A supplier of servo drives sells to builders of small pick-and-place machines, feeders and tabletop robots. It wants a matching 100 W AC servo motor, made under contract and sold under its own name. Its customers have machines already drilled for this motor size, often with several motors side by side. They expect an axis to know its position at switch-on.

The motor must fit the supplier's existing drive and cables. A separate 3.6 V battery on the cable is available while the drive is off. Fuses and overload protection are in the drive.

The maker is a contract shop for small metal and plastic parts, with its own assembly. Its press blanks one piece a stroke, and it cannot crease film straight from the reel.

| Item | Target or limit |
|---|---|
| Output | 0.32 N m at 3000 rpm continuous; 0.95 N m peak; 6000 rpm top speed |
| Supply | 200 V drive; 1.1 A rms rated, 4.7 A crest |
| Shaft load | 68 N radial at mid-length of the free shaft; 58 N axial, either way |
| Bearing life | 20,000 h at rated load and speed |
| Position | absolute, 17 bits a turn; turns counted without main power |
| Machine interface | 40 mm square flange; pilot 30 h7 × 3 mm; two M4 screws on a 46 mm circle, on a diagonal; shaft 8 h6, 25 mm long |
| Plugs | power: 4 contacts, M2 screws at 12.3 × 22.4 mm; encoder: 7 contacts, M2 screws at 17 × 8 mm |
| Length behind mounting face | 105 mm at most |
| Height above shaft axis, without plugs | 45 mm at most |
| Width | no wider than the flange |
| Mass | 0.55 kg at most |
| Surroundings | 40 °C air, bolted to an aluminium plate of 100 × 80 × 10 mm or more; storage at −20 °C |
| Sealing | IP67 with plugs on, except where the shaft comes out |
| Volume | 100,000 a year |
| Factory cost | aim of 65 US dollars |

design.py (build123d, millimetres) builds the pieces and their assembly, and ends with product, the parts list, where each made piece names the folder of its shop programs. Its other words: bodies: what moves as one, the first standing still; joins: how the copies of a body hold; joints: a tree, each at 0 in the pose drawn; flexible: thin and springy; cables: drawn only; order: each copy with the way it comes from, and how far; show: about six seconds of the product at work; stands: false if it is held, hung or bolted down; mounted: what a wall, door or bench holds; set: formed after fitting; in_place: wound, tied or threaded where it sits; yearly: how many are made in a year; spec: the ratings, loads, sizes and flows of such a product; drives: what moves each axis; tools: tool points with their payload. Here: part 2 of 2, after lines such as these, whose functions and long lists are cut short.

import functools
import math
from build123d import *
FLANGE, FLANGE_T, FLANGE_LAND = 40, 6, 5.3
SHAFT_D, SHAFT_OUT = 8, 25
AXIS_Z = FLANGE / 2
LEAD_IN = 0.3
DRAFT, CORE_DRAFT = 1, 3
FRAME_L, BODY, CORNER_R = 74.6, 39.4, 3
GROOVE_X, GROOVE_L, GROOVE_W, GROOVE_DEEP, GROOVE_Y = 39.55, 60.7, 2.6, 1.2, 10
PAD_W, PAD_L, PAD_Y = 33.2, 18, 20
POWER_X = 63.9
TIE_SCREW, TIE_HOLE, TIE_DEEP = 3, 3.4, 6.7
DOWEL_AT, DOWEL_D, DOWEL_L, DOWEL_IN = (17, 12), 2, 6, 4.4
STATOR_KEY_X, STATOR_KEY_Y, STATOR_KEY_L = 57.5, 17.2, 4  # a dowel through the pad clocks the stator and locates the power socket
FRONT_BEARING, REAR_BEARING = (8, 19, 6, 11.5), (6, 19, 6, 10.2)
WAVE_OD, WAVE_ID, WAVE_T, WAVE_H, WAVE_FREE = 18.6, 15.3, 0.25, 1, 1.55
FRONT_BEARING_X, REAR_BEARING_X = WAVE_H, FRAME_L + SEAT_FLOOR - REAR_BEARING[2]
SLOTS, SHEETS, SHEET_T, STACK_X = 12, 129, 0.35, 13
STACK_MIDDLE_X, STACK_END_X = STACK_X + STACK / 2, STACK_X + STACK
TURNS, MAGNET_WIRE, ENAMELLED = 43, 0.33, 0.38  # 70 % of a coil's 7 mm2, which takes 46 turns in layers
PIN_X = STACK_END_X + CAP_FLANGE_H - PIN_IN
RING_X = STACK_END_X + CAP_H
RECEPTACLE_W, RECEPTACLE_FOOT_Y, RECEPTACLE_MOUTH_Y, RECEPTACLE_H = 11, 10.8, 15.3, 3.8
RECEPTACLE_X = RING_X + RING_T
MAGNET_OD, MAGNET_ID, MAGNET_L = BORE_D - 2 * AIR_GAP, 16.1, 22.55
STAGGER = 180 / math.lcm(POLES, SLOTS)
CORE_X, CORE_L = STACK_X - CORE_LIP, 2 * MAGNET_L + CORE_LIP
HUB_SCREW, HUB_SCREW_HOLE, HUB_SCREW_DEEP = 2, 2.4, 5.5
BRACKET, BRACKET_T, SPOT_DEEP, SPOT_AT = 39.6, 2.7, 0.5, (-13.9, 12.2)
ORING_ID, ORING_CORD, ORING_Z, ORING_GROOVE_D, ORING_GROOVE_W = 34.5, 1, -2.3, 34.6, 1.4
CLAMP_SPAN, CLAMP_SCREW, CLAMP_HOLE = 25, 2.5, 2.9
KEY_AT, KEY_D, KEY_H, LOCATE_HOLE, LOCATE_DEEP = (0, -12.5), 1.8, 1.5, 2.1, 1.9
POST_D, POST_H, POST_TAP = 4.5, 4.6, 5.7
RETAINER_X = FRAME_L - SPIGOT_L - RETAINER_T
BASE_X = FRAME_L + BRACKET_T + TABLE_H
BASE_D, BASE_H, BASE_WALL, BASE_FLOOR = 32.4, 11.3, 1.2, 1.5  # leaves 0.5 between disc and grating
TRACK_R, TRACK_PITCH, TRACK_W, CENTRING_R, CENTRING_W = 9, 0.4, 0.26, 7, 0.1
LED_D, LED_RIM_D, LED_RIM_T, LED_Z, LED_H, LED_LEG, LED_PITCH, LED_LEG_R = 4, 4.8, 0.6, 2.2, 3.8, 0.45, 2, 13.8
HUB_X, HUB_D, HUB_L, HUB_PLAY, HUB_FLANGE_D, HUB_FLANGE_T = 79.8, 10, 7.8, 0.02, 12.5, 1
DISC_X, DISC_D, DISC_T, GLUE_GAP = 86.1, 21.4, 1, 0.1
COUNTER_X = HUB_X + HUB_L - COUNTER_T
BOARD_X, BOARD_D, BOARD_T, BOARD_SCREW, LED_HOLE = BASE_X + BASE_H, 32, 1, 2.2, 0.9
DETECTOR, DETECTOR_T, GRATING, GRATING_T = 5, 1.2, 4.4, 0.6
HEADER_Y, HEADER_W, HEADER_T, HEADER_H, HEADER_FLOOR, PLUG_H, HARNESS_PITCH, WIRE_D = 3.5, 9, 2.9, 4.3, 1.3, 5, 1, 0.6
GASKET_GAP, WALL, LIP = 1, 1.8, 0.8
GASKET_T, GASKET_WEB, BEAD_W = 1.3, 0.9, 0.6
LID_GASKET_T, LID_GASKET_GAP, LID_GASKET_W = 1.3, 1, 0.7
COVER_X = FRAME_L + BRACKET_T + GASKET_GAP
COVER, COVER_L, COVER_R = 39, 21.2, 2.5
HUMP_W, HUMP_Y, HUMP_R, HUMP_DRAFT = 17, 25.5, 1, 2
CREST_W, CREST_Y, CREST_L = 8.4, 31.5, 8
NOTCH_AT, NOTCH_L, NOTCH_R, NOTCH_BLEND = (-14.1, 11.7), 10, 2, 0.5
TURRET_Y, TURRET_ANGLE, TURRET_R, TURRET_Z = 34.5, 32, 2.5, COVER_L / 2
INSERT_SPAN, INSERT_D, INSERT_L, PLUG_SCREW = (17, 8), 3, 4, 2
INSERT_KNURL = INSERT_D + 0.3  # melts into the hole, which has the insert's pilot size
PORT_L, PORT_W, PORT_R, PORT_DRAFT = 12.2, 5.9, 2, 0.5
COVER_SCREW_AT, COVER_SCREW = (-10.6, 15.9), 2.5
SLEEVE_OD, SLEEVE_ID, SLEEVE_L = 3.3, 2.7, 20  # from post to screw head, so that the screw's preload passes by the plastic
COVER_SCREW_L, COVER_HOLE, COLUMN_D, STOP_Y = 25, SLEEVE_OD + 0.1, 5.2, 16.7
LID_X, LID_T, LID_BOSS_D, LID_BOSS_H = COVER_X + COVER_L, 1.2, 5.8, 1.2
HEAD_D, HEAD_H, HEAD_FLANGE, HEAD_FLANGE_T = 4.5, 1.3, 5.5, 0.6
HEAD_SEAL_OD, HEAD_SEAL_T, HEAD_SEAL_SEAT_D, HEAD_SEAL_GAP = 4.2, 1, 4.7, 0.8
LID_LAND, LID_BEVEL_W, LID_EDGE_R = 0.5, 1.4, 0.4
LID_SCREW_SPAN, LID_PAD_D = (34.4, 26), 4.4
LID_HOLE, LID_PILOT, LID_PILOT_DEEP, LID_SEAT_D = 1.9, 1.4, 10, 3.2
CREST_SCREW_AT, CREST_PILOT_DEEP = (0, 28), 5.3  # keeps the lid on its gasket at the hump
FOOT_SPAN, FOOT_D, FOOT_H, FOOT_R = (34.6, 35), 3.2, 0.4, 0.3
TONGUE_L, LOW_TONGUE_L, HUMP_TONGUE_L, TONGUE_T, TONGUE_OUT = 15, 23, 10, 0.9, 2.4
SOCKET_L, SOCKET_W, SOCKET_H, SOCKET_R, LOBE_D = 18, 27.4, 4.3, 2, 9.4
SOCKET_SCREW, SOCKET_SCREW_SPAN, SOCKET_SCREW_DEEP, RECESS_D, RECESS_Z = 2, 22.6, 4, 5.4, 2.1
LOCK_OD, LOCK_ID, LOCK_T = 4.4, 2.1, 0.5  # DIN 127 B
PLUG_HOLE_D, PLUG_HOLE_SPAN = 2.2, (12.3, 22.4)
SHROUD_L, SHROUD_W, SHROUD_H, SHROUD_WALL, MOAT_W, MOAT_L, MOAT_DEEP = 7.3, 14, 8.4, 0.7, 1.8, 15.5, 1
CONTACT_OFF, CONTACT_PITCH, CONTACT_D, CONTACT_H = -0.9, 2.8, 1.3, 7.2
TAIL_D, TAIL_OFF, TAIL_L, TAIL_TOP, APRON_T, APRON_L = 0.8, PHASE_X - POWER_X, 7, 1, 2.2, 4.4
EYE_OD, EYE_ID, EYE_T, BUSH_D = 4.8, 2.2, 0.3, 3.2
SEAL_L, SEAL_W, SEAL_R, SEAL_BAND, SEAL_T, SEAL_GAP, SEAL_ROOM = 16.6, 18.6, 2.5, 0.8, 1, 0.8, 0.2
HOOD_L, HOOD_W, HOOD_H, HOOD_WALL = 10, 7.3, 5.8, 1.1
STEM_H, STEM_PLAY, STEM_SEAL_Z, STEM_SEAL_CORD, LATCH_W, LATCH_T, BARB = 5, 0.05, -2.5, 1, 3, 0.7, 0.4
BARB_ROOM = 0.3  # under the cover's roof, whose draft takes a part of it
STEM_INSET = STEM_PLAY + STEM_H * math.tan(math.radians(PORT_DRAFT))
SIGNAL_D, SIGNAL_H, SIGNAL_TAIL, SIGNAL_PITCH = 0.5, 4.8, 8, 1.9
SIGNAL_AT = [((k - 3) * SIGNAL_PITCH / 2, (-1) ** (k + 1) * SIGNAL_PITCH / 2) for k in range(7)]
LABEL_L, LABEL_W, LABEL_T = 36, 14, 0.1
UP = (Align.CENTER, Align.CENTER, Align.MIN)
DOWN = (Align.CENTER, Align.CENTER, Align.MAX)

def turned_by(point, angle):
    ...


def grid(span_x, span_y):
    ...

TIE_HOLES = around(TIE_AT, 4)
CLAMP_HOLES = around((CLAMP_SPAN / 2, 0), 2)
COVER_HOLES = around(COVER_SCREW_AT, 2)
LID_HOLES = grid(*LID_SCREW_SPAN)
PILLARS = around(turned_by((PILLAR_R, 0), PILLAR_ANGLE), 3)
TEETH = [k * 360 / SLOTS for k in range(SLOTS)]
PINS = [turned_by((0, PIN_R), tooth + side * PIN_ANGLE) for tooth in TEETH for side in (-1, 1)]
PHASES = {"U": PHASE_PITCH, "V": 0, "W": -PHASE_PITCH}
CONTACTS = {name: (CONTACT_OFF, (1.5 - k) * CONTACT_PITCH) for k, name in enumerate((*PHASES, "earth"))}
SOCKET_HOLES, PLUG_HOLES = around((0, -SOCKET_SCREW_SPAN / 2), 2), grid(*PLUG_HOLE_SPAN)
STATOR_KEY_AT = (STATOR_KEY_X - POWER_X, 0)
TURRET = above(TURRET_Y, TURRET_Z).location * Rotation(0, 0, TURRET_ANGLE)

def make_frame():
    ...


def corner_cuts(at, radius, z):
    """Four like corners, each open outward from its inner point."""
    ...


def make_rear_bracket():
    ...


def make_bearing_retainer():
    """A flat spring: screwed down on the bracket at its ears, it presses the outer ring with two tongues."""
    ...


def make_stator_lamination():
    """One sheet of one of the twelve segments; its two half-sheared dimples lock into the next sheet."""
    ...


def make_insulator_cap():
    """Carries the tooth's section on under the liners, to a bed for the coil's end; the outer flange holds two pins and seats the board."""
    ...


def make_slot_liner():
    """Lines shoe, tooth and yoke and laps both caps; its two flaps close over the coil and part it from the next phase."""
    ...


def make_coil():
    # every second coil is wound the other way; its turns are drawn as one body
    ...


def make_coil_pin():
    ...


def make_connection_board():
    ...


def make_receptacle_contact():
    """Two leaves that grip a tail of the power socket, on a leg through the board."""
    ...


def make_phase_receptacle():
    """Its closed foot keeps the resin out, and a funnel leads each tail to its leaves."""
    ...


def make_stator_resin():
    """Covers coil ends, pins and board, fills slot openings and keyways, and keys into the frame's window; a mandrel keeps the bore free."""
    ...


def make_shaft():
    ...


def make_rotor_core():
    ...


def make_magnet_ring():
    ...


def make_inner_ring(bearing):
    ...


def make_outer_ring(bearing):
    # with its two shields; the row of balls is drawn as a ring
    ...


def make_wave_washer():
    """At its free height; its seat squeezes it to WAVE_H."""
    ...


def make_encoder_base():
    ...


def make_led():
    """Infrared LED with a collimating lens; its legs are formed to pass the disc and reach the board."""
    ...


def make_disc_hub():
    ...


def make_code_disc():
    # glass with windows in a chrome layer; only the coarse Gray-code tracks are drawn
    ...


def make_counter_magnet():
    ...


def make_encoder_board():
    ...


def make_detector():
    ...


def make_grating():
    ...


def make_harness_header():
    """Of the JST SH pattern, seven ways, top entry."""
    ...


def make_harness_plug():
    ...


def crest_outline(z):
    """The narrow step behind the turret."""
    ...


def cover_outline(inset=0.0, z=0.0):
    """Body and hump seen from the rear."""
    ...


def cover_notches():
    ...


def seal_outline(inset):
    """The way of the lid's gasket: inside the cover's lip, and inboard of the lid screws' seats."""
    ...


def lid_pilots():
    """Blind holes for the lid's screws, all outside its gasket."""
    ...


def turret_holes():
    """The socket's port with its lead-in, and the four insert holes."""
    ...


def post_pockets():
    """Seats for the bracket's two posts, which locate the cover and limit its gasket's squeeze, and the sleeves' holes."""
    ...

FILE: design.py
def make_encoder_cover():
    ledge, shelf = COVER_L - LID_GASKET_GAP, LID_SEAT_D / 2 + WALL - LIP
    with BuildSketch() as stops:  # the lid bears on these beside the cover screws
        with Locations(*COVER_HOLES):
            Circle(COLUMN_D / 2)
        Rectangle(COVER, 2 * STOP_Y, mode=Mode.INTERSECT)
    with BuildPart() as room:
        with BuildSketch(Plane.XY.offset(ledge)):
            RectangleRounded(COVER - 2 * WALL, COVER - 2 * WALL, 1)
        extrude(amount=-ledge, taper=DRAFT / 2)
        extrude(cover_outline(WALL, ledge), amount=WALL - ledge, taper=DRAFT / 2)
        inner = (NOTCH_AT[0] + WALL, NOTCH_AT[1] - WALL)
        extrude(corner_cuts(inner, NOTCH_R + WALL, 0), amount=NOTCH_L + WALL, taper=DRAFT, mode=Mode.SUBTRACT)
        with Locations(*[(*at, POST_H - GASKET_GAP) for at in COVER_HOLES]):
            Cone(COLUMN_D / 2 + 0.18, COLUMN_D / 2, ledge - POST_H + GASKET_GAP, align=UP, mode=Mode.SUBTRACT)
        with Locations(*LID_HOLES):
            Cone(shelf + 0.2, shelf, ledge, align=UP, mode=Mode.SUBTRACT)
    with BuildPart() as cover:
        extrude(cover_outline(), amount=COVER_L)
        with BuildSketch(Plane(TURRET)):
            RectangleRounded(INSERT_SPAN[0] + 2 * TURRET_R, INSERT_SPAN[1] + 2 * TURRET_R, TURRET_R)
        extrude(amount=COVER / 2 - 0.5 - TURRET_Y, taper=-DRAFT / 2)
        extrude(crest_outline(COVER_L), amount=-CREST_L)
        add(room.part, mode=Mode.SUBTRACT)
        with BuildSketch(Plane.XY.offset(ledge)):
            add(seal_outline(0))
            add(stops.sketch, mode=Mode.SUBTRACT)
        extrude(amount=LID_GASKET_GAP, mode=Mode.SUBTRACT)
        add(cover_notches(), mode=Mode.SUBTRACT)
        rims = [e for e in cover.edges() if abs(e.center().Z - NOTCH_L / 2) < 0.01 and abs(max(abs(e.center().X), abs(e.center().Y)) - COVER / 2) < 0.01]
        fillet(rims, NOTCH_BLEND)
        add(turret_holes(), mode=Mode.SUBTRACT)
        add(post_pockets(), mode=Mode.SUBTRACT)
        with Locations(*[(*at, COVER_L) for at in COVER_HOLES]):
            Cone(COVER_HOLE / 2, COVER_HOLE / 2 + 0.1, COVER_L / 2, align=DOWN, mode=Mode.SUBTRACT)
        add(lid_pilots(), mode=Mode.SUBTRACT)
    return cover.part


def make_cover_lid():
    """Its sides are bevelled to a thin rim, from which the screws' pads and the four corner feet stand out."""
    inside = COVER / 2 - WALL - 0.1
    with BuildPart() as lid:
        with BuildSketch():
            add(cover_outline())
            add(crest_outline(0))
        extrude(amount=LID_T, taper=3 * DRAFT)
        fillet(lid.edges().group_by(Axis.Z)[-1], LID_EDGE_R)
        with BuildSketch(Plane.XZ):
            Polygon((COVER / 2, LID_LAND), (COVER / 2, LID_T), (COVER / 2 - LID_BEVEL_W, LID_T), align=None)
            mirror(about=Plane.YZ)
        extrude(amount=COVER, both=True, mode=Mode.SUBTRACT)
        with BuildSketch():
            with Locations(*LID_HOLES):
                Circle(LID_PAD_D / 2)
        extrude(amount=LID_T, taper=3 * DRAFT)
        with BuildSketch():
            with Locations(*grid(*FOOT_SPAN)):
                Circle(FOOT_D / 2)
        extrude(amount=LID_T + FOOT_H, taper=3 * DRAFT)
        fillet(lid.edges().group_by(Axis.Z)[-1], FOOT_R)
        with BuildSketch(Plane.XY.offset(LID_T)):
            with Locations(*COVER_HOLES):
                Circle(LID_BOSS_D / 2)
        extrude(amount=LID_BOSS_H, taper=3 * DRAFT)
        with BuildSketch():  # tongues that locate and stiffen it and keep its gasket in place
            with PolarLocations(inside - TONGUE_T / 2, 2):
                Rectangle(TONGUE_T, TONGUE_L)
            with Locations((TONGUE_L / 2, -inside)):
                Rectangle(LOW_TONGUE_L, TONGUE_T, align=(Align.MAX, Align.MIN))
            with Locations((0, HUMP_Y - WALL - 0.1 - TONGUE_T / 2)):
                Rectangle(HUMP_TONGUE_L, TONGUE_T)
        extrude(amount=-TONGUE_OUT, taper=2 * DRAFT)
        with Locations(*[(*at, LID_T + LID_BOSS_H) for at in COVER_HOLES]):
            CounterBoreHole(COVER_HOLE / 2, HEAD_SEAL_SEAT_D / 2, HEAD_SEAL_GAP)
        with Locations(*LID_HOLES, CREST_SCREW_AT):
            Hole(LID_HOLE / 2)
    return lid.part


def joint_outline(inset):
    """The cover's rim toward the bracket, round the four notches."""
    with BuildSketch() as outline:
        Rectangle(COVER - 2 * inset, COVER - 2 * inset)
        add(corner_cuts((NOTCH_AT[0] + inset, NOTCH_AT[1] - inset), NOTCH_R + inset, 0), mode=Mode.SUBTRACT)
    return outline.sketch


def make_cover_gasket():
    """A flat web, and a bead that the cover squeezes."""
    with BuildPart() as gasket:
        extrude(joint_outline(0.4), amount=GASKET_T)
        extrude(joint_outline(0.4 + BEAD_W), amount=GASKET_T, mode=Mode.SUBTRACT)
        extrude(joint_outline(0.1), amount=GASKET_WEB)
        extrude(joint_outline(WALL + 0.2), amount=GASKET_WEB, mode=Mode.SUBTRACT)
        with Locations(*COVER_HOLES):
            Hole(POST_D / 2)
    return gasket.part


def make_lid_gasket():
    with BuildPart() as gasket:
        extrude(seal_outline(0.05), amount=LID_GASKET_T)
        extrude(seal_outline(0.05 + LID_GASKET_W), amount=LID_GASKET_T, mode=Mode.SUBTRACT)
    return gasket.part


# ---------------------------------------------------------------- sockets


def make_power_socket():
    """Its x runs along the motor and its z up."""
    with BuildPart() as socket:
        with BuildSketch(Plane.XY.offset(SOCKET_H)) as plan:
            RectangleRounded(SOCKET_L, SOCKET_W, SOCKET_R)
            with GridLocations(0, SOCKET_SCREW_SPAN, 1, 2):
                Circle(LOBE_D / 2)
            fillet([v for v in plan.vertices() if abs(v.X) < LOBE_D / 2 and abs(abs(v.Y) - SOCKET_W / 2) < 0.01], 1)
        extrude(amount=-SOCKET_H, taper=-2 * DRAFT)
        fillet(socket.edges().group_by(Axis.Z)[-1], 0.3)
        with BuildSketch(Plane.XY.offset(SOCKET_H)):
            with GridLocations(SHROUD_L + MOAT_W - 0.2, 0, 2, 1):
                SlotOverall(MOAT_L, MOAT_W + 0.2, rotation=90)
        extrude(amount=-MOAT_DEEP, mode=Mode.SUBTRACT)
        with BuildSketch(Plane.XY.offset(1)):
            RectangleRounded(SHROUD_L, SHROUD_W, 0.5)
        extrude(amount=SHROUD_H - 1)
        with BuildSketch(Plane.XY.offset(SHROUD_H)):
            RectangleRounded(SHROUD_L - 2 * SHROUD_WALL, SHROUD_W - 2 * SHROUD_WALL, 0.2)
            with Locations(*[(side * (SHROUD_L / 2 - SHROUD_WALL), y) for side, y in ((-1, CONTACT_PITCH), (-1, -CONTACT_PITCH), (1, 0))]):
                Rectangle(1, 0.7, mode=Mode.SUBTRACT)  # keys
        extrude(amount=SOCKET_H - MOAT_DEEP - SHROUD_H, mode=Mode.SUBTRACT)
        with Locations((TAIL_OFF, 0)):
            Box(APRON_T, RECEPTACLE_W, APRON_L, align=DOWN)  # insulates the tails through the window
        chamfer(socket.edges().group_by(Axis.Z)[0], LEAD_IN)
        extrude(socket_seal_outline(SEAL_ROOM), amount=SEAL_GAP, mode=Mode.SUBTRACT)
        with Locations((*STATOR_KEY_AT, STATOR_KEY_Y + STATOR_KEY_L - PAD_Y + 0.3)):
            Cylinder(LOCATE_HOLE / 2, STATOR_KEY_L, align=DOWN, mode=Mode.SUBTRACT)
        with Locations((0, 0, SOCKET_H)):
            with Locations(*SOCKET_HOLES):
                CounterBoreHole(BUSH_D / 2, RECESS_D / 2, SOCKET_H - RECESS_Z + EYE_T)
            with Locations(*PLUG_HOLES):
                Hole(PLUG_HOLE_D / 2)
        for phase in PHASES:
            add(make_power_contact(phase), mode=Mode.SUBTRACT)
        add(make_earth_contact(), mode=Mode.SUBTRACT)
    return socket.part


def contact_pin(at, low):
    with BuildPart() as pin:
        with Locations((*at, low)):
            Cylinder(CONTACT_D / 2, CONTACT_H - low, align=UP)
        fillet(pin.edges().group_by(Axis.Z)[-1], 0.5)
    return pin.part


def strap(start, end, width, z):
    with BuildSketch(Plane.XY.offset(z)) as outline:
        SlotCenterPoint([(a + b) / 2 for a, b in zip(start, end)], end, width)
    return outline.sketch


@functools.cache
def make_power_contact(phase):
    """Its tail plugs into the stator's receptacle as the socket goes on."""
    tail = (TAIL_OFF, PHASES[phase])
    with BuildPart() as contact:
        with Locations((*tail, TAIL_TOP)):
            Cylinder(TAIL_D / 2, TAIL_L + TAIL_TOP, align=DOWN)
        chamfer(contact.edges().group_by(Axis.Z)[0], 0.25)
        extrude(strap(CONTACTS[phase], tail, 1, TAIL_TOP), amount=0.5)
        add(contact_pin(CONTACTS[phase], TAIL_TOP))
    return contact.part


@functools.cache
def make_socket_bush():
    """Takes a socket screw's preload to the frame."""
    with BuildPart() as bush:
        Cylinder(BUSH_D / 2, RECESS_Z, align=UP)
        with Locations((0, 0, RECESS_Z)):
            Cylinder(EYE_OD / 2, EYE_T, align=DOWN)
        Hole(EYE_ID / 2)
    return bush.part


@functools.cache
def make_earth_contact():
    """Its strap ends in a tinned bush that the near screw clamps to the milled pad, inside an eye of the gasket."""
    with BuildPart() as contact:
        add(contact_pin(CONTACTS["earth"], RECESS_Z - EYE_T))
        extrude(strap(CONTACTS["earth"], SOCKET_HOLES[0], 2, RECESS_Z - EYE_T), amount=EYE_T)
        with Locations(SOCKET_HOLES[0]):
            add(make_socket_bush())
            Hole(EYE_ID / 2)
    return contact.part


def socket_seal_outline(room=0.0):
    """A band round window and dowel, with an eye round each screw's bush."""
    inset, eye = SEAL_BAND + room, BUSH_D / 2 + SEAL_ROOM
    with BuildSketch() as outline:
        RectangleRounded(SEAL_L + 2 * room, SEAL_W + 2 * room, SEAL_R + room)
        with Locations(*SOCKET_HOLES):
            Circle(eye + inset)
            Circle(eye - room, mode=Mode.SUBTRACT)
        RectangleRounded(SEAL_L - 2 * inset, SEAL_W - 2 * inset, SEAL_R - inset, mode=Mode.SUBTRACT)
    return outline.sketch


def make_socket_gasket():
    with BuildPart() as gasket:
        extrude(socket_seal_outline(), amount=SEAL_T)
    return gasket.part


def stem_outline(inset, z):
    with BuildSketch(Plane.XY.offset(z)) as outline:
        RectangleRounded(PORT_L - 2 * inset, PORT_W - 2 * inset, PORT_R - inset)
    return outline.sketch


def make_encoder_socket():
    """The hood bears on the turret, and two latches catch under the cover's roof."""
    roof, flank = HUMP_Y - WALL - TURRET_Y - BARB_ROOM, PORT_W / 2 - 0.12
    with BuildPart() as socket:
        with BuildSketch():
            RectangleRounded(HOOD_L, HOOD_W, 0.4)
        extrude(amount=HOOD_H)
        with BuildSketch(Plane.XY.offset(HOOD_H)):
            Rectangle(HOOD_L - 2 * HOOD_WALL, HOOD_W - 2 * HOOD_WALL)
            with Locations((HOOD_L / 2 - HOOD_WALL, HOOD_WALL - HOOD_W / 2)):
                Rectangle(1.4, 1.4, rotation=45, mode=Mode.SUBTRACT)  # key
        extrude(amount=1 - HOOD_H, mode=Mode.SUBTRACT)
        extrude(stem_outline(STEM_INSET, 0), amount=-STEM_H)
        groove = STEM_SEAL_Z - 0.7 * STEM_SEAL_CORD
        extrude(stem_outline(0, groove), amount=1.4 * STEM_SEAL_CORD, mode=Mode.SUBTRACT)
        extrude(stem_outline(0.8 * STEM_SEAL_CORD, groove), amount=1.4 * STEM_SEAL_CORD)
        with BuildSketch(Plane.YZ):
            Polygon((flank - LATCH_T, -STEM_H), (flank - LATCH_T, roof - 1.6), (flank - 0.2, roof - 1.6), (flank + BARB, roof - 0.2),
                    (flank + BARB, roof), (flank, roof), (flank, -STEM_H), align=None)
            mirror(about=Plane.YZ)
        extrude(amount=LATCH_W / 2, both=True)
        with Locations(*SIGNAL_AT):
            Hole(SIGNAL_D / 2)
    return socket.part


def make_encoder_socket_seal():
    with BuildPart() as seal:
        path = stem_outline(0.3 * STEM_SEAL_CORD, 0).wire()
        with BuildSketch(Plane(path @ 0, z_dir=path % 0)):
            Circle(STEM_SEAL_CORD / 2)
        sweep(path=path)
    return seal.part


def make_signal_contact():
    with BuildPart() as contact:
        with Locations((0, 0, -SIGNAL_TAIL)):
            Cylinder(SIGNAL_D / 2, SIGNAL_TAIL + SIGNAL_H, align=UP)
        chamfer(contact.edges().group_by(Axis.Z)[-1], 0.1)
    return contact.part


# ---------------------------------------------------------------- standard parts


def make_cap_screw(d, length, knurls=0):
    """ISO 4762."""
    head, key = {2: (3.8, 1.5), 2.5: (4.5, 2), 3: (5.5, 2.5)}[d]
    with BuildPart() as screw:
        Cylinder(head / 2, d, align=UP)
        Cylinder(d / 2, length, align=DOWN)
        ends = screw.edges().filter_by(GeomType.CIRCLE).group_by(Axis.Z)
        chamfer(ends[0] + ends[-1], d / 10)
        with BuildSketch(Plane.XY.offset(d)):
            RegularPolygon(key / 2, 6, major_radius=False)
        extrude(amount=-0.55 * d, mode=Mode.SUBTRACT)
        if knurls:
            with BuildSketch(Plane.XY.offset(d)):
                with PolarLocations(head / 2, knurls, 180 / knurls):
                    Rectangle(0.2, 0.2, rotation=45)
            extrude(amount=-0.8 * d, mode=Mode.SUBTRACT)
    return screw.part


def make_pan_screw(d, length, head, height, point=0.24):
    """Pan head with a cross recess."""
    with BuildPart() as screw:
        Cylinder(head / 2, height, align=UP)
        fillet(screw.edges().group_by(Axis.Z)[-1], 0.55 * height)
        Cylinder(d / 2, length, align=DOWN)
        with Locations((0, 0, -length)):
            Cylinder(d / 2, point, align=UP, mode=Mode.SUBTRACT)
            Cone(max(d / 2 - point, 0.2), d / 2, point, align=UP)
        with BuildSketch(Plane.XY.offset(height)):
            Rectangle(0.55 * head, 0.13 * head)
            Rectangle(0.13 * head, 0.55 * head)
        extrude(amount=-0.6 * height, mode=Mode.SUBTRACT)
    return screw.part


def make_cover_screw():
    """A flanged pan head: it seats on the sleeve."""
    with BuildPart() as screw:
        Cylinder(HEAD_FLANGE / 2, HEAD_FLANGE_T, align=UP)
        with Locations((0, 0, HEAD_FLANGE_T)):
            add(make_pan_screw(COVER_SCREW, COVER_SCREW_L + HEAD_FLANGE_T, HEAD_D, HEAD_H))
    return screw.part


def make_cover_sleeve():
    with BuildPart() as sleeve:
        Cylinder(SLEEVE_OD / 2, SLEEVE_L, align=DOWN)
        Hole(SLEEVE_ID / 2)
    return sleeve.part


def make_cover_screw_seal():
    """A square-cut ring, at its free height; the sleeve and the lid's seat keep it upright."""
    with BuildPart() as seal:
        Cylinder(HEAD_SEAL_OD / 2, HEAD_SEAL_T)
        Hole(SLEEVE_OD / 2)
    return seal.part


def make_lock_washer():
    """A split spring washer, pressed flat."""
    with BuildPart() as washer:
        Cylinder(LOCK_OD / 2, LOCK_T, align=UP)
        Hole(LOCK_ID / 2)
        Box(LOCK_OD, 0.3, LOCK_T, align=(Align.MIN, Align.CENTER, Align.MIN), mode=Mode.SUBTRACT)
    return washer.part


def make_insert():
    with BuildPart() as insert:
        Cylinder(INSERT_D / 2, INSERT_L, align=DOWN)
        with Locations((0, 0, -0.2), (0, 0, -INSERT_L / 2)):
            Cylinder(INSERT_KNURL / 2, INSERT_L / 4, align=DOWN)
        Hole(PLUG_SCREW / 2)
    return insert.part


def make_dowel(length):
    with BuildPart() as dowel:
        Cylinder(DOWEL_D / 2, length, align=UP)
        chamfer(dowel.edges().filter_by(GeomType.CIRCLE), 0.2)
    return dowel.part


def make_o_ring(inside, cord):
    with BuildPart() as ring:
        Torus((inside + cord) / 2, cord / 2)
    return ring.part


def make_label():
    with BuildPart() as label:
        with BuildSketch():
            RectangleRounded(LABEL_L, LABEL_W, 1)
        extrude(amount=LABEL_T)
    return label.part


# ---------------------------------------------------------------- assembly


def on_axis(x, at=(0, 0), turn=0, back=False):
    """A place x behind the mounting face; back turns the piece's z toward the shaft's tip."""
    return Location((x, 0, AXIS_Z)) * Plane.YZ.location * Location(at) * Rotation(0, 0, turn) * Rotation(0, 180 * back, 0)


ON_PAD = Location((POWER_X, 0, AXIS_Z + PAD_Y))
ON_TURRET = on_axis(COVER_X) * TURRET
COVER_SCREW_X = LID_X + LID_T + LID_BOSS_H

if __name__ == "__main__":
    lamination, cap, liner, coil, coil_pin = make_stator_lamination(), make_insulator_cap(), make_slot_liner(), make_coil(), make_coil_pin()
    magnet, signal_contact, insert = make_magnet_ring(), make_signal_contact(), make_insert()
    tie_screw, clamp_screw = make_cap_screw(TIE_SCREW, 8, knurls=24), make_cap_screw(CLAMP_SCREW, 5)
    socket_screw, cover_screw = make_pan_screw(SOCKET_SCREW, 6, 4, 1.6), make_cover_screw()
    sleeve, screw_seal, lock_washer = make_cover_sleeve(), make_cover_screw_seal(), make_lock_washer()
    board_screw, lid_screw = make_pan_screw(BOARD_SCREW, 6.5, 4.2, 1.8, point=1.7), make_pan_screw(1.7, 6, 3.2, 1.4, point=1.3)
    assembly = Compound(children=[
        on_axis(0) * make_frame(),  # Frame-1
        *[on_axis(STACK_X + k * SHEET_T, turn=a) * lamination for a in TEETH for k in range(SHEETS)],  # Stator lamination
        *[on_axis(STACK_MIDDLE_X, turn=a, back=b) * liner for b in (False, True) for a in TEETH],  # Slot liner
        *[on_axis(x, turn=a, back=b) * cap for x, b in ((STACK_X, True), (STACK_END_X, False)) for a in TEETH],  # Insulator cap
        *[on_axis(STACK_MIDDLE_X, turn=a) * coil for a in TEETH],  # Coil
        *[on_axis(PIN_X, at) * coil_pin for at in PINS],  # Coil pin
        on_axis(RING_X) * make_connection_board(),  # Connection board-1
        on_axis(RECEPTACLE_X) * make_phase_receptacle(),  # Phase receptacle-1
        *[on_axis(RECEPTACLE_X, (x, 0)) * make_receptacle_contact() for x in PHASES.values()],  # Receptacle contact
        Location((STATOR_KEY_X, 0, AXIS_Z + STATOR_KEY_Y)) * make_dowel(STATOR_KEY_L),  # Stator key-1
        on_axis(0) * make_stator_resin(),  # Stator resin-1
        on_axis(0) * make_shaft(),  # Shaft-1
        on_axis(CORE_X) * make_rotor_core(),  # Rotor core-1
        *[on_axis(STACK_X + k * MAGNET_L, turn=k * STAGGER) * magnet for k in range(2)],  # Magnet ring
        on_axis((WAVE_H - WAVE_FREE) / 2) * make_wave_washer(),  # Wave washer-1
        on_axis(FRONT_BEARING_X) * make_inner_ring(FRONT_BEARING),  # Front bearing inner ring-1
        on_axis(FRONT_BEARING_X) * make_outer_ring(FRONT_BEARING),  # Front bearing outer ring-1
        on_axis(REAR_BEARING_X) * make_inner_ring(REAR_BEARING),  # Rear bearing inner ring-1
        on_axis(REAR_BEARING_X) * make_outer_ring(REAR_BEARING),  # Rear bearing outer ring-1
        on_axis(RETAINER_X) * make_bearing_retainer(),  # Bearing retainer-1
        *[on_axis(RETAINER_X, at, back=True) * clamp_screw for at in CLAMP_HOLES],  # Retainer screw
        on_axis(FRAME_L) * make_rear_bracket(),  # Rear bracket-1
        on_axis(FRAME_L + ORING_Z) * make_o_ring(ORING_ID, ORING_CORD),  # Bracket O-ring-1
        on_axis(FRAME_L - DOWEL_IN, DOWEL_AT) * make_dowel(DOWEL_L),  # Dowel-1
        *[on_axis(FRAME_L + BRACKET_T - SPOT_DEEP, at) * tie_screw for at in TIE_HOLES],  # Bracket screw
        ON_PAD * Location((0, 0, (SEAL_GAP - SEAL_T) / 2)) * make_socket_gasket(),  # Socket gasket-1
        ON_PAD * make_power_socket(),  # Power socket-1
        ON_PAD * make_power_contact("U"),  # Phase contact U-1
        ON_PAD * make_power_contact("V"),  # Phase contact V-1
        ON_PAD * make_power_contact("W"),  # Phase contact W-1
        ON_PAD * make_earth_contact(),  # Earth contact-1
        ON_PAD * Location(SOCKET_HOLES[1]) * make_socket_bush(),  # Socket bush-1
        *[ON_PAD * Location((*at, RECESS_Z)) * lock_washer for at in SOCKET_HOLES],  # Lock washer
        *[ON_PAD * Location((*at, RECESS_Z + LOCK_T)) * socket_screw for at in SOCKET_HOLES],  # Socket screw
        on_axis(BASE_X) * make_encoder_base(),  # Encoder base-1
        on_axis(BASE_X + LED_Z, (0, TRACK_R)) * make_led(),  # Encoder LED-1
        *[on_axis(BASE_X + BASE_FLOOR, at) * clamp_screw for at in CLAMP_HOLES],  # Base screw
        on_axis(HUB_X) * make_disc_hub(),  # Disc hub-1
        on_axis(DISC_X) * make_code_disc(),  # Code disc-1
        on_axis(COUNTER_X) * make_counter_magnet(),  # Counter magnet-1
        on_axis(COUNTER_X) * make_cap_screw(HUB_SCREW, 6),  # Hub screw-1
        on_axis(BOARD_X) * make_encoder_board(),  # Encoder board-1
        on_axis(BOARD_X, (0, TRACK_R)) * make_detector(),  # Photodiode array-1
        on_axis(BOARD_X - DETECTOR_T, (0, TRACK_R)) * make_grating(),  # Grating-1
        on_axis(BOARD_X + BOARD_T, (0, HEADER_Y)) * make_harness_header(),  # Harness header-1
        on_axis(BOARD_X + BOARD_T + HEADER_FLOOR, (0, HEADER_Y)) * make_harness_plug(),  # Harness plug-1
        *[on_axis(BOARD_X + BOARD_T, at) * board_screw for at in PILLARS],  # Board screw
        on_axis(COVER_X - GASKET_GAP) * make_cover_gasket(),  # Cover gasket-1
        on_axis(COVER_X) * make_encoder_cover(),  # Encoder cover-1
        *[ON_TURRET * Location(at) * insert for at in grid(*INSERT_SPAN)],  # Insert
        ON_TURRET * make_encoder_socket(),  # Encoder socket-1
        ON_TURRET * Location((0, 0, STEM_SEAL_Z)) * make_encoder_socket_seal(),  # Encoder socket seal-1
        *[ON_TURRET * Location(at) * signal_contact for at in SIGNAL_AT],  # Signal contact
        on_axis(LID_X - (LID_GASKET_T + LID_GASKET_GAP) / 2) * make_lid_gasket(),  # Lid gasket-1
        on_axis(LID_X) * make_cover_lid(),  # Cover lid-1
        *[on_axis(LID_X + LID_T, at) * lid_screw for at in (*LID_HOLES, CREST_SCREW_AT)],  # Lid screw
        *[on_axis(COVER_SCREW_X, at) * sleeve for at in COVER_HOLES],  # Cover sleeve
        *[on_axis(COVER_SCREW_X, at) * cover_screw for at in COVER_HOLES],  # Cover screw
        *[on_axis(COVER_SCREW_X - HEAD_SEAL_GAP / 2, at) * screw_seal for at in COVER_HOLES],  # Cover screw seal
        Location((GROOVE_X, BODY / 2, AXIS_Z), (-90, 0, 0)) * make_label(),  # Rating label-1
    ])


def copies(name, count):
    return [f"{name}-{k + 1}" for k in range(count)]


def spot(place, *point):
    return list((place * Location(point)).position)


REARWARD, FORWARD, UPWARD = [1, 0, 0], [-1, 0, 0], [0, 0, 1]
LAMINATIONS = copies("Stator lamination", SLOTS * SHEETS)
STACKS = [LAMINATIONS[k * SHEETS:(k + 1) * SHEETS] for k in range(SLOTS)]
CAPS, LINERS, COILS = copies("Insulator cap", 2 * SLOTS), copies("Slot liner", 2 * SLOTS), copies("Coil", SLOTS)
COIL_PINS, SIGNALS = copies("Coil pin", 2 * SLOTS), copies("Signal contact", len(SIGNAL_AT))
POWER_UNIT = "servo power socket, 4 contacts, 250 V 5 A, JAE JN8 kind"
SIGNAL_UNIT = "servo encoder socket, 7 contacts, with seal, JAE JN6 kind"
RECEPTACLE_UNIT = "right-angle board receptacle, 3 ways, 3.96 pitch, 250 V 5 A, sealed foot"
SEMS_SCREW = "pan head screw M2 x 6 with captive spring washer"
PHASE_CONTACTS, LEAVES = [f"Phase contact {phase}-1" for phase in PHASES], copies("Receptacle contact", len(PHASES))


def interlocked_stack(k):
    """Built in the blanking die, which presses each sheet onto the one before and counts them off."""
    return {"group": f"stack {k + 1}", "steps": [{"put": STACKS[k][:1]}, *[{"put": [sheet], "from": REARWARD, "travel": 1} for sheet in STACKS[k][1:]]]}


def wound_segment(k):
    """Capped, lined and wound before the ring is closed; the liners' flaps are held open for the wire."""
    side = [0, *turned_by((1, 0), TEETH[k])]
    return {"group": f"segment {k + 1}", "steps": [
        {"put": [f"@stack {k + 1}"]},
        {"put": [CAPS[k]], "from": FORWARD, "travel": 5},
        {"put": [CAPS[SLOTS + k]], "from": REARWARD, "travel": 5},
        {"put": [LINERS[k]], "from": side, "travel": 4},
        {"put": [LINERS[SLOTS + k]], "from": [-v for v in side], "travel": 4},
        {"put": COIL_PINS[2 * k:2 * k + 2], "from": REARWARD, "travel": 6},
        {"put": [COILS[k]], "in_place": "wound"}]}


def harness_wire(k):
    """From the plug, along the lid and up into the turret; it is plugged in while the lid is off."""
    y = (k - 3) * HARNESS_PITCH
    plug_x, run_x = BOARD_X + BOARD_T + HEADER_FLOOR + PLUG_H, LID_X - 1
    return {"d": WIRE_D, "finish": ("red", "black", "orange", "brown", "blue", "violet", "green")[k] + " plastic", "through": [
        ["frame", [plug_x, y, AXIS_Z + HEADER_Y], REARWARD],
        ["frame", [run_x, y, AXIS_Z + HEADER_Y + run_x - plug_x], UPWARD],
        ["frame", [run_x, y, AXIS_Z + HEADER_Y + 5], UPWARD],
        ["frame", spot(ON_TURRET, *SIGNAL_AT[k], -SIGNAL_TAIL), UPWARD]]}


product = {
    "name": "AC servo motor 100 W with absolute encoder",
    "yearly": 100000,
    "pieces": {
        "Frame": {"folder": "frame", "material": "aluminium A380", "finish": "black plastic"},  # the look of its black stoving paint; machined faces are bare
        "Rear bracket": {"folder": "rear_bracket", "material": "aluminium A380", "finish": "aluminium"},
        "Bearing retainer": {"folder": "bearing_retainer", "material": "stainless spring steel 301", "finish": "stainless steel", "flexible": True},
        "Stator lamination": {"folder": "stator_lamination", "material": "electrical steel M270-35A", "finish": "steel"},
        "Insulator cap": {"folder": "insulator_cap", "material": "PBT-GF30 V0", "finish": "white plastic"},
        "Slot liner": {"folder": "slot_liner", "material": "PET", "finish": "white plastic", "set": True},  # biaxially oriented film, class B
        "Connection board": {"folder": "connection_board", "material": "FR4", "finish": "green plastic"},
        "Shaft": {"folder": "shaft", "material": "steel C45", "finish": "steel"},
        "Rotor core": {"folder": "rotor_core", "material": "free-cutting steel 11SMnPb30", "finish": "steel"},
        "Encoder base": {"folder": "encoder_base", "material": "PPS-GF40", "finish": "black plastic"},
        "Disc hub": {"folder": "disc_hub", "material": "aluminium 6061-T6", "finish": "aluminium"},
        "Encoder board": {"folder": "encoder_board", "material": "FR4", "finish": "green plastic"},
        "Encoder cover": {"folder": "encoder_cover", "material": "PBT-GF30 V0", "finish": "#2b2d2f plastic"},
        "Cover lid": {"folder": "cover_lid", "material": "PBT-GF30 V0", "finish": "#2b2d2f plastic"},
        "Cover gasket": {"folder": "cover_gasket", "material": "rubber NBR", "finish": "black rubber"},  # 50 Shore A, so that the corners without a screw stay down
        "Lid gasket": {"folder": "lid_gasket", "material": "rubber NBR", "finish": "black rubber"},  # 50 Shore A, so that the thin lid stays flat
        "Socket gasket": {"folder": "socket_gasket", "material": "rubber NBR", "finish": "black rubber"},
        "Coil": {"bought": f"enamelled copper wire {MAGNET_WIRE} mm, grade 2, class F, {TURNS} turns", "material": "copper", "finish": "copper", "grams": 3.8},
        "Coil pin": {"bought": "tinned terminal pin 0.8 x 5, knurled for pressing in", "material": "brass", "finish": "tinned"},
        "Phase receptacle": {"bought": RECEPTACLE_UNIT, "material": "PBT-GF30 V0", "finish": "black plastic"},
        "Receptacle contact": {"bought": RECEPTACLE_UNIT, "material": "phosphor bronze", "finish": "gold", "flexible": True},
        "Stator key": {"bought": "ISO2338 2x4"},
        "Stator resin": {"bought": "mineral-filled polyester potting resin", "material": "resin", "finish": "#c9b98f plastic", "grams": 11},
        "Magnet ring": {"bought": "ring magnet 20.4 x 16.1 x 22.55, radially oriented, neodymium N38SH", "material": "neodymium magnet", "finish": "nickel", "grams": 20.8},
        "Front bearing inner ring": {"bought": "BEARING 698"},
        "Front bearing outer ring": {"bought": "BEARING 698"},
        "Rear bearing inner ring": {"bought": "BEARING 626"},
        "Rear bearing outer ring": {"bought": "BEARING 626"},

        "Wave washer": {"bought": "wave spring washer for a 19 mm bore, 18.6 x 15.3 x 0.25, 25 N at 1 mm", "material": "spring steel", "finish": "bright steel",
                        "grams": 0.17, "flexible": True},
        "Bracket O-ring": {"bought": "ORING 34.5x1", "material": "rubber NBR"},
        "Dowel": {"bought": "ISO2338 2x6"},
        "Bracket screw": {"bought": "ISO4762 M3x8", "finish": "blackened steel"},
        "Retainer screw": {"bought": "ISO4762 M2.5x5"},
        "Base screw": {"bought": "ISO4762 M2.5x5"},
        "Hub screw": {"bought": "ISO4762 M2x6", "finish": "stainless steel"},
        "Socket screw": {"bought": SEMS_SCREW, "material": "steel", "finish": "nickel",
                         "threads": [{"male": True, "d": SOCKET_SCREW, "pitch": 0.4, "from": [0, 0, -LOCK_T], "to": [0, 0, -6]}]},
        "Lock washer": {"bought": SEMS_SCREW, "material": "spring steel", "finish": "nickel"},
        "Cover screw": {"bought": "flanged pan head screw M2.5 x 25, cross recess", "material": "steel", "finish": "nickel",
                        "threads": [{"male": True, "d": COVER_SCREW, "pitch": 0.45, "from": [0, 0, 0], "to": [0, 0, -COVER_SCREW_L]}]},
        "Cover screw seal": {"bought": "square-cut sealing ring 3.3 x 4.2 x 1, 50 Shore A", "material": "rubber NBR", "finish": "black rubber"},
        "Cover sleeve": {"bought": "compression limiter for M2.5, 3.3 x 2.7 x 20", "material": "brass", "finish": "brass"},
        "Board screw": {"bought": "TAPPING 2.2x6.5"},
        "Lid screw": {"bought": "TAPPING 1.7x6", "finish": "blackened steel"},
        "Insert": {"bought": "INSERT M2x4", "finish": "brass"},
        "Power socket": {"bought": POWER_UNIT, "material": "PBT-GF30 V0", "finish": "#2b2d2f plastic", "grams": 3},
        **{f"Phase contact {phase}": {"bought": POWER_UNIT, "material": "brass", "finish": "gold"} for phase in PHASES},
        "Earth contact": {"bought": POWER_UNIT, "material": "brass", "finish": "gold"},
        "Socket bush": {"bought": POWER_UNIT, "material": "brass", "finish": "tinned"},
        "Encoder socket": {"bought": SIGNAL_UNIT, "material": "PBT-GF30 V0", "finish": "#2b2d2f plastic", "grams": 0.9},
        "Encoder socket seal": {"bought": SIGNAL_UNIT, "material": "rubber NBR", "finish": "black rubber"},
        "Signal contact": {"bought": SIGNAL_UNIT, "material": "brass", "finish": "tinned"},
        "Encoder LED": {"bought": "infrared LED 850 nm 20 mA with collimating lens, formed legs", "material": "epoxy", "finish": "clear", "grams": 0.2},
        "Code disc": {"bought": "glass code disc 21.4 x 10.2 x 1, absolute, 17 bit", "material": "glass", "finish": "chrome", "grams": 0.7},
        "Grating": {"bought": "glass encoder grating 4.4 x 4.4 x 0.6", "material": "glass", "finish": "clear"},
        "Photodiode array": {"bought": "encoder photodiode array with interpolator, 3.3 V 0.1 W", "material": "epoxy", "finish": "black plastic", "grams": 0.08},
        "Counter magnet": {"bought": "ring magnet 8 x 4 x 3, magnetised across, neodymium", "material": "neodymium magnet", "finish": "nickel", "grams": 0.85},
        "Harness header": {"bought": "header of the JST SH pattern, 7 ways, top entry, rated to 105 C", "material": "PA6", "finish": "beige plastic", "grams": 0.15},
        "Harness plug": {"bought": "plug of the JST SH pattern, 7 ways, rated to 105 C", "material": "PBT", "finish": "white plastic", "grams": 0.1},
        "Rating label": {"bought": "self-adhesive polyester rating label 36 x 14", "material": "PET", "finish": "light grey plastic"},
    },
    "bodies": {
        "frame": ["Frame-1"],
        "rotor": ["Shaft-1", "Rotor core-1", "Magnet ring-1", "Magnet ring-2", "Front bearing inner ring-1", "Rear bearing inner ring-1",
                  "Disc hub-1", "Code disc-1", "Counter magnet-1", "Hub screw-1"],
    },
    "joints": [{"name": "shaft", "type": "hinge", "on": "frame", "moves": "rotor", "at": [0, 0, AXIS_Z], "axis": REARWARD}],
    # 172 turns a phase, 3.8 ohms, give 0.33 N m at 1.1 A rms and 0.98 N m at a crest of 4.7 A, with hot magnets; 6000 rpm at most
    "drives": [{"joint": "shaft", "by": ["Coil-1", "Magnet ring-1"], "rated": 0.32, "peak": 0.95, "speed": 36000, "brake": False}],
    "tools": [{"on": "Shaft-1", "at": [-SHAFT_OUT / 2, 0, AXIS_Z], "payload_kg": 6.9}],
    "joins": [
        *[[a, b, "press"] for stack in STACKS for a, b in zip(stack, stack[1:])],  # by their dimples
        [STACKS[0][SHEETS // 2], "Frame-1", "press"],
        *[[stack[0], "Stator resin-1", "glue"] for stack in STACKS],
        *[[coil, cap, "tie"] for coil, cap in zip(2 * COILS, CAPS)],
        *[[pin, CAPS[SLOTS + k // 2], "press"] for k, pin in enumerate(COIL_PINS)],  # down to the hole's floor
        *[[pin, COILS[k // 2], "solder"] for k, pin in enumerate(COIL_PINS)],
        *[[pin, "Connection board-1", "solder"] for pin in COIL_PINS],
        ["Stator resin-1", "Frame-1", "glue"],  # cast in place
        *[[leaf, "Connection board-1", "solder"] for leaf in LEAVES],
        *[[leaf, contact, "clamp"] for leaf, contact in zip(LEAVES, PHASE_CONTACTS)],
        ["Stator key-1", "Frame-1", "press"],  # m6 in H7, and shut in between keyway and socket
        ["Dowel-1", "Frame-1", "press"],  # m6 in H7, and shut in between two blind holes
        ["Rating label-1", "Frame-1", "glue"],
        ["Rotor core-1", "Shaft-1", "press"],
        *[[ring, "Rotor core-1", "glue"] for ring in copies("Magnet ring", 2)],
        ["Front bearing inner ring-1", "Shaft-1", "press"],
        ["Rear bearing inner ring-1", "Shaft-1", "press"],
        ["Hub screw-1", "Shaft-1", "glue"],  # thread locker; the other machine screws without a spring washer take it too, unlisted
        ["Disc hub-1", "Shaft-1", "glue"],  # retaining compound takes up the play, and holds 1 N m against the 0.02 that the disc asks
        ["Code disc-1", "Disc hub-1", "glue"],
        ["Counter magnet-1", "Disc hub-1", "glue"],
        ["Encoder LED-1", "Encoder base-1", "glue"],
        ["Encoder LED-1", "Encoder board-1", "solder"],
        ["Photodiode array-1", "Encoder board-1", "solder"],
        ["Grating-1", "Photodiode array-1", "glue"],
        ["Harness header-1", "Encoder board-1", "solder"],
        ["Harness plug-1", "Harness header-1", "press"],  # plugged in and held by its friction lock
        *[[insert, "Encoder cover-1", "press"] for insert in copies("Insert", 4)],  # set hot; the knurl is 0.3 over the hole
        ["Encoder socket-1", "Encoder cover-1", "snap"],
    ],
    # Rails, all from the separate servo drive:
    #   200 V three-phase PWM, 1.1 A rms, 4.7 A crest: power socket U, V, W > their tails, plugged into the receptacle > connection board > coil pins > four coils a phase, in star
    #   earth: fourth contact of the power socket > its strap and bush, under the near socket screw and its spring washer > frame
    #   5 V, 110 mA: encoder socket > harness > encoder board > LED, controller and RS-485 driver
    #     the data pair passes a TVS array beside the header, and a pull-down keeps the driver off the line until the controller sends
    #   3.6 V battery, 20 uA: encoder socket > harness > changeover diodes, which block it while 5 V is on > 2.5 V regulator > turn counter
    #     the controller reads the battery through a divider ahead of the diodes, and warns at 3.2 V
    # There is no brake, fan or stop button; fuses, overload protection and safe torque-off are the drive's.
    "cables": [harness_wire(k) for k in range(len(SIGNAL_AT))],
    "order": [
        *[interlocked_stack(k) for k in range(SLOTS)],
        *[wound_segment(k) for k in range(SLOTS)],
        {"group": "receptacle", "steps": [{"put": ["Phase receptacle-1", *LEAVES]}]},
        {"group": "ring", "steps": [
            {"put": ["Connection board-1"]},
            {"put": ["@receptacle"], "from": REARWARD, "travel": 5}]},
        {"group": "stator", "steps": [
            {"put": ["@segment 1"]},
            *[{"put": [f"@segment {k + 1}"], "from": REARWARD, "travel": 54} for k in range(1, SLOTS)],
            {"put": ["@ring"], "from": REARWARD, "travel": 10}]},
        {"group": "bracket", "steps": [
            {"put": ["Rear bracket-1"]},
            {"put": ["Bracket O-ring-1"], "from": FORWARD, "travel": 8}]},
        {"group": "rotor", "steps": [
            {"put": ["Shaft-1"]},
            {"put": ["Rotor core-1"], "from": REARWARD, "travel": 75},
            # the rings are centred in a fixture while their adhesive cures, and magnetised after it, with their stagger
            {"put": ["Magnet ring-1"], "from": REARWARD, "travel": 75},
            {"put": ["Magnet ring-2"], "from": REARWARD, "travel": 50},
            {"put": ["Front bearing inner ring-1", "Front bearing outer ring-1"], "from": FORWARD, "travel": 35},
            {"put": ["Bearing retainer-1"], "from": REARWARD, "travel": 18},
            {"put": ["Rear bearing inner ring-1", "Rear bearing outer ring-1"], "from": REARWARD, "travel": 16},
            {"put": ["@bracket"], "from": REARWARD, "travel": 16},
            {"put": copies("Retainer screw", 2), "from": FORWARD, "travel": 8}]},
        {"group": "power socket", "steps": [
            {"put": ["Power socket-1", *PHASE_CONTACTS, "Earth contact-1", "Socket bush-1"]},
            {"put": ["Socket gasket-1"], "from": [0, 0, -1], "travel": 10}]},
        {"group": "light", "steps": [
            {"put": ["Encoder base-1"]},
            {"put": ["Encoder LED-1"], "from": FORWARD, "travel": 16}]},
        {"group": "hub", "steps": [
            {"put": ["Disc hub-1"]},
            {"put": ["Counter magnet-1"], "from": REARWARD, "travel": 5}]},
        {"group": "board", "steps": [
            {"put": ["Encoder board-1"]},
            {"put": ["Photodiode array-1"], "from": FORWARD, "travel": 5},
            {"put": ["Grating-1"], "from": FORWARD, "travel": 5},  # set over the cells under a microscope
            {"put": ["Harness header-1"], "from": REARWARD, "travel": 5}]},
        {"group": "cover", "steps": [
            {"put": ["Encoder cover-1"]},
            {"put": copies("Insert", 4), "from": UPWARD, "travel": 6},
            {"put": ["Encoder socket-1", "Encoder socket seal-1", *SIGNALS], "from": UPWARD, "travel": 15}]},
        {"put": ["Frame-1"]},
        {"put": ["Stator key-1"], "from": UPWARD, "travel": 6},
        {"put": ["@stator"], "from": REARWARD, "travel": 70},  # into the frame at 150 C, with the keyway beside the receptacle on the key
        {"put": ["Stator resin-1"], "in_place": "poured"},
        {"put": ["Dowel-1"], "from": REARWARD, "travel": 8},
        {"put": ["@power socket"], "from": UPWARD, "travel": 12},
        *[{"put": [f"Socket screw-{k}", f"Lock washer-{k}"], "from": UPWARD, "travel": 12} for k in (1, 2)],
        {"put": ["Wave washer-1"], "from": REARWARD, "travel": 80},
        {"put": ["@rotor"], "from": REARWARD, "travel": 105},
        {"put": copies("Bracket screw", 4), "from": REARWARD, "travel": 12},
        {"put": ["@light"], "from": REARWARD, "travel": 10},
        {"put": copies("Base screw", 2), "from": REARWARD, "travel": 18},
        {"put": ["@hub"], "from": REARWARD, "travel": 14},  # gripped by its bare spigot
        {"put": ["Hub screw-1"], "from": REARWARD, "travel": 14},
        # a vacuum ring lays the disc on the hub; while the shaft turns in its own bearings, it is pushed until
        # its centring ring runs within 0.003 under a camera (1.2 arc minutes), and its adhesive is set by UV light
        {"put": ["Code disc-1"], "from": REARWARD, "travel": 8},
        # the board is shifted until the tracks' signals peak, to 0.01, then screwed down, and the LED's legs are soldered
        {"put": ["@board"], "from": REARWARD, "travel": 8},
        {"put": copies("Board screw", 3), "from": REARWARD, "travel": 10},
        # phasing: the shaft is driven, and the angles of the back EMF and of the turn counter to the disc's zero
        # are written to the controller's EEPROM, so hub, disc and magnets may sit at any angle
        {"put": ["Cover gasket-1"], "from": REARWARD, "travel": 20},
        {"put": ["@cover"], "from": REARWARD, "travel": 20},
        {"put": copies("Cover sleeve", 2), "from": REARWARD, "travel": 22},
        {"put": ["Harness plug-1"], "from": REARWARD, "travel": 10},
        {"put": ["Lid gasket-1"], "from": REARWARD, "travel": 5},
        {"put": ["Cover lid-1"], "from": REARWARD, "travel": 5},
        {"put": copies("Lid screw", 5), "from": REARWARD, "travel": 10},
        {"put": copies("Cover screw seal", 2), "from": REARWARD, "travel": 3},
        {"put": copies("Cover screw", 2), "from": REARWARD, "travel": 28},
        {"put": ["Rating label-1"], "from": [0, 1, 0], "travel": 5},
    ],
    "show": [
        {"move": {"shaft": 90}, "seconds": 0.8},
        {"move": {"shaft": 360}, "seconds": 1.2},
        {"move": {"shaft": 0}, "seconds": 1.2},
        {"move": {"shaft": 1440}, "seconds": 3, "steady": True},
    ],
    "stands": False,
    "mounted": ["Frame-1"],
    "spec": {
        "size": [SHAFT_OUT + COVER_SCREW_X + HEAD_FLANGE_T + HEAD_H, FLANGE, AXIS_Z + TURRET_Y + HOOD_H],
        "grams": 540,
        "volts": 200,
        "watts": 100,
        "ip": 67,
        "mates": [["Frame-1", "PCD 46"]],
        "loads": [
            {"on": "Shaft-1", "newtons": 68, "way": [0, 0, -1], "at": [-SHAFT_OUT / 2, 0, AXIS_Z]},
            {"on": "Shaft-1", "newtons": 58, "way": REARWARD, "at": [-SHAFT_OUT, 0, AXIS_Z]},
            {"joint": "shaft", "newton_metres": 0.95},
        ],
    },
}
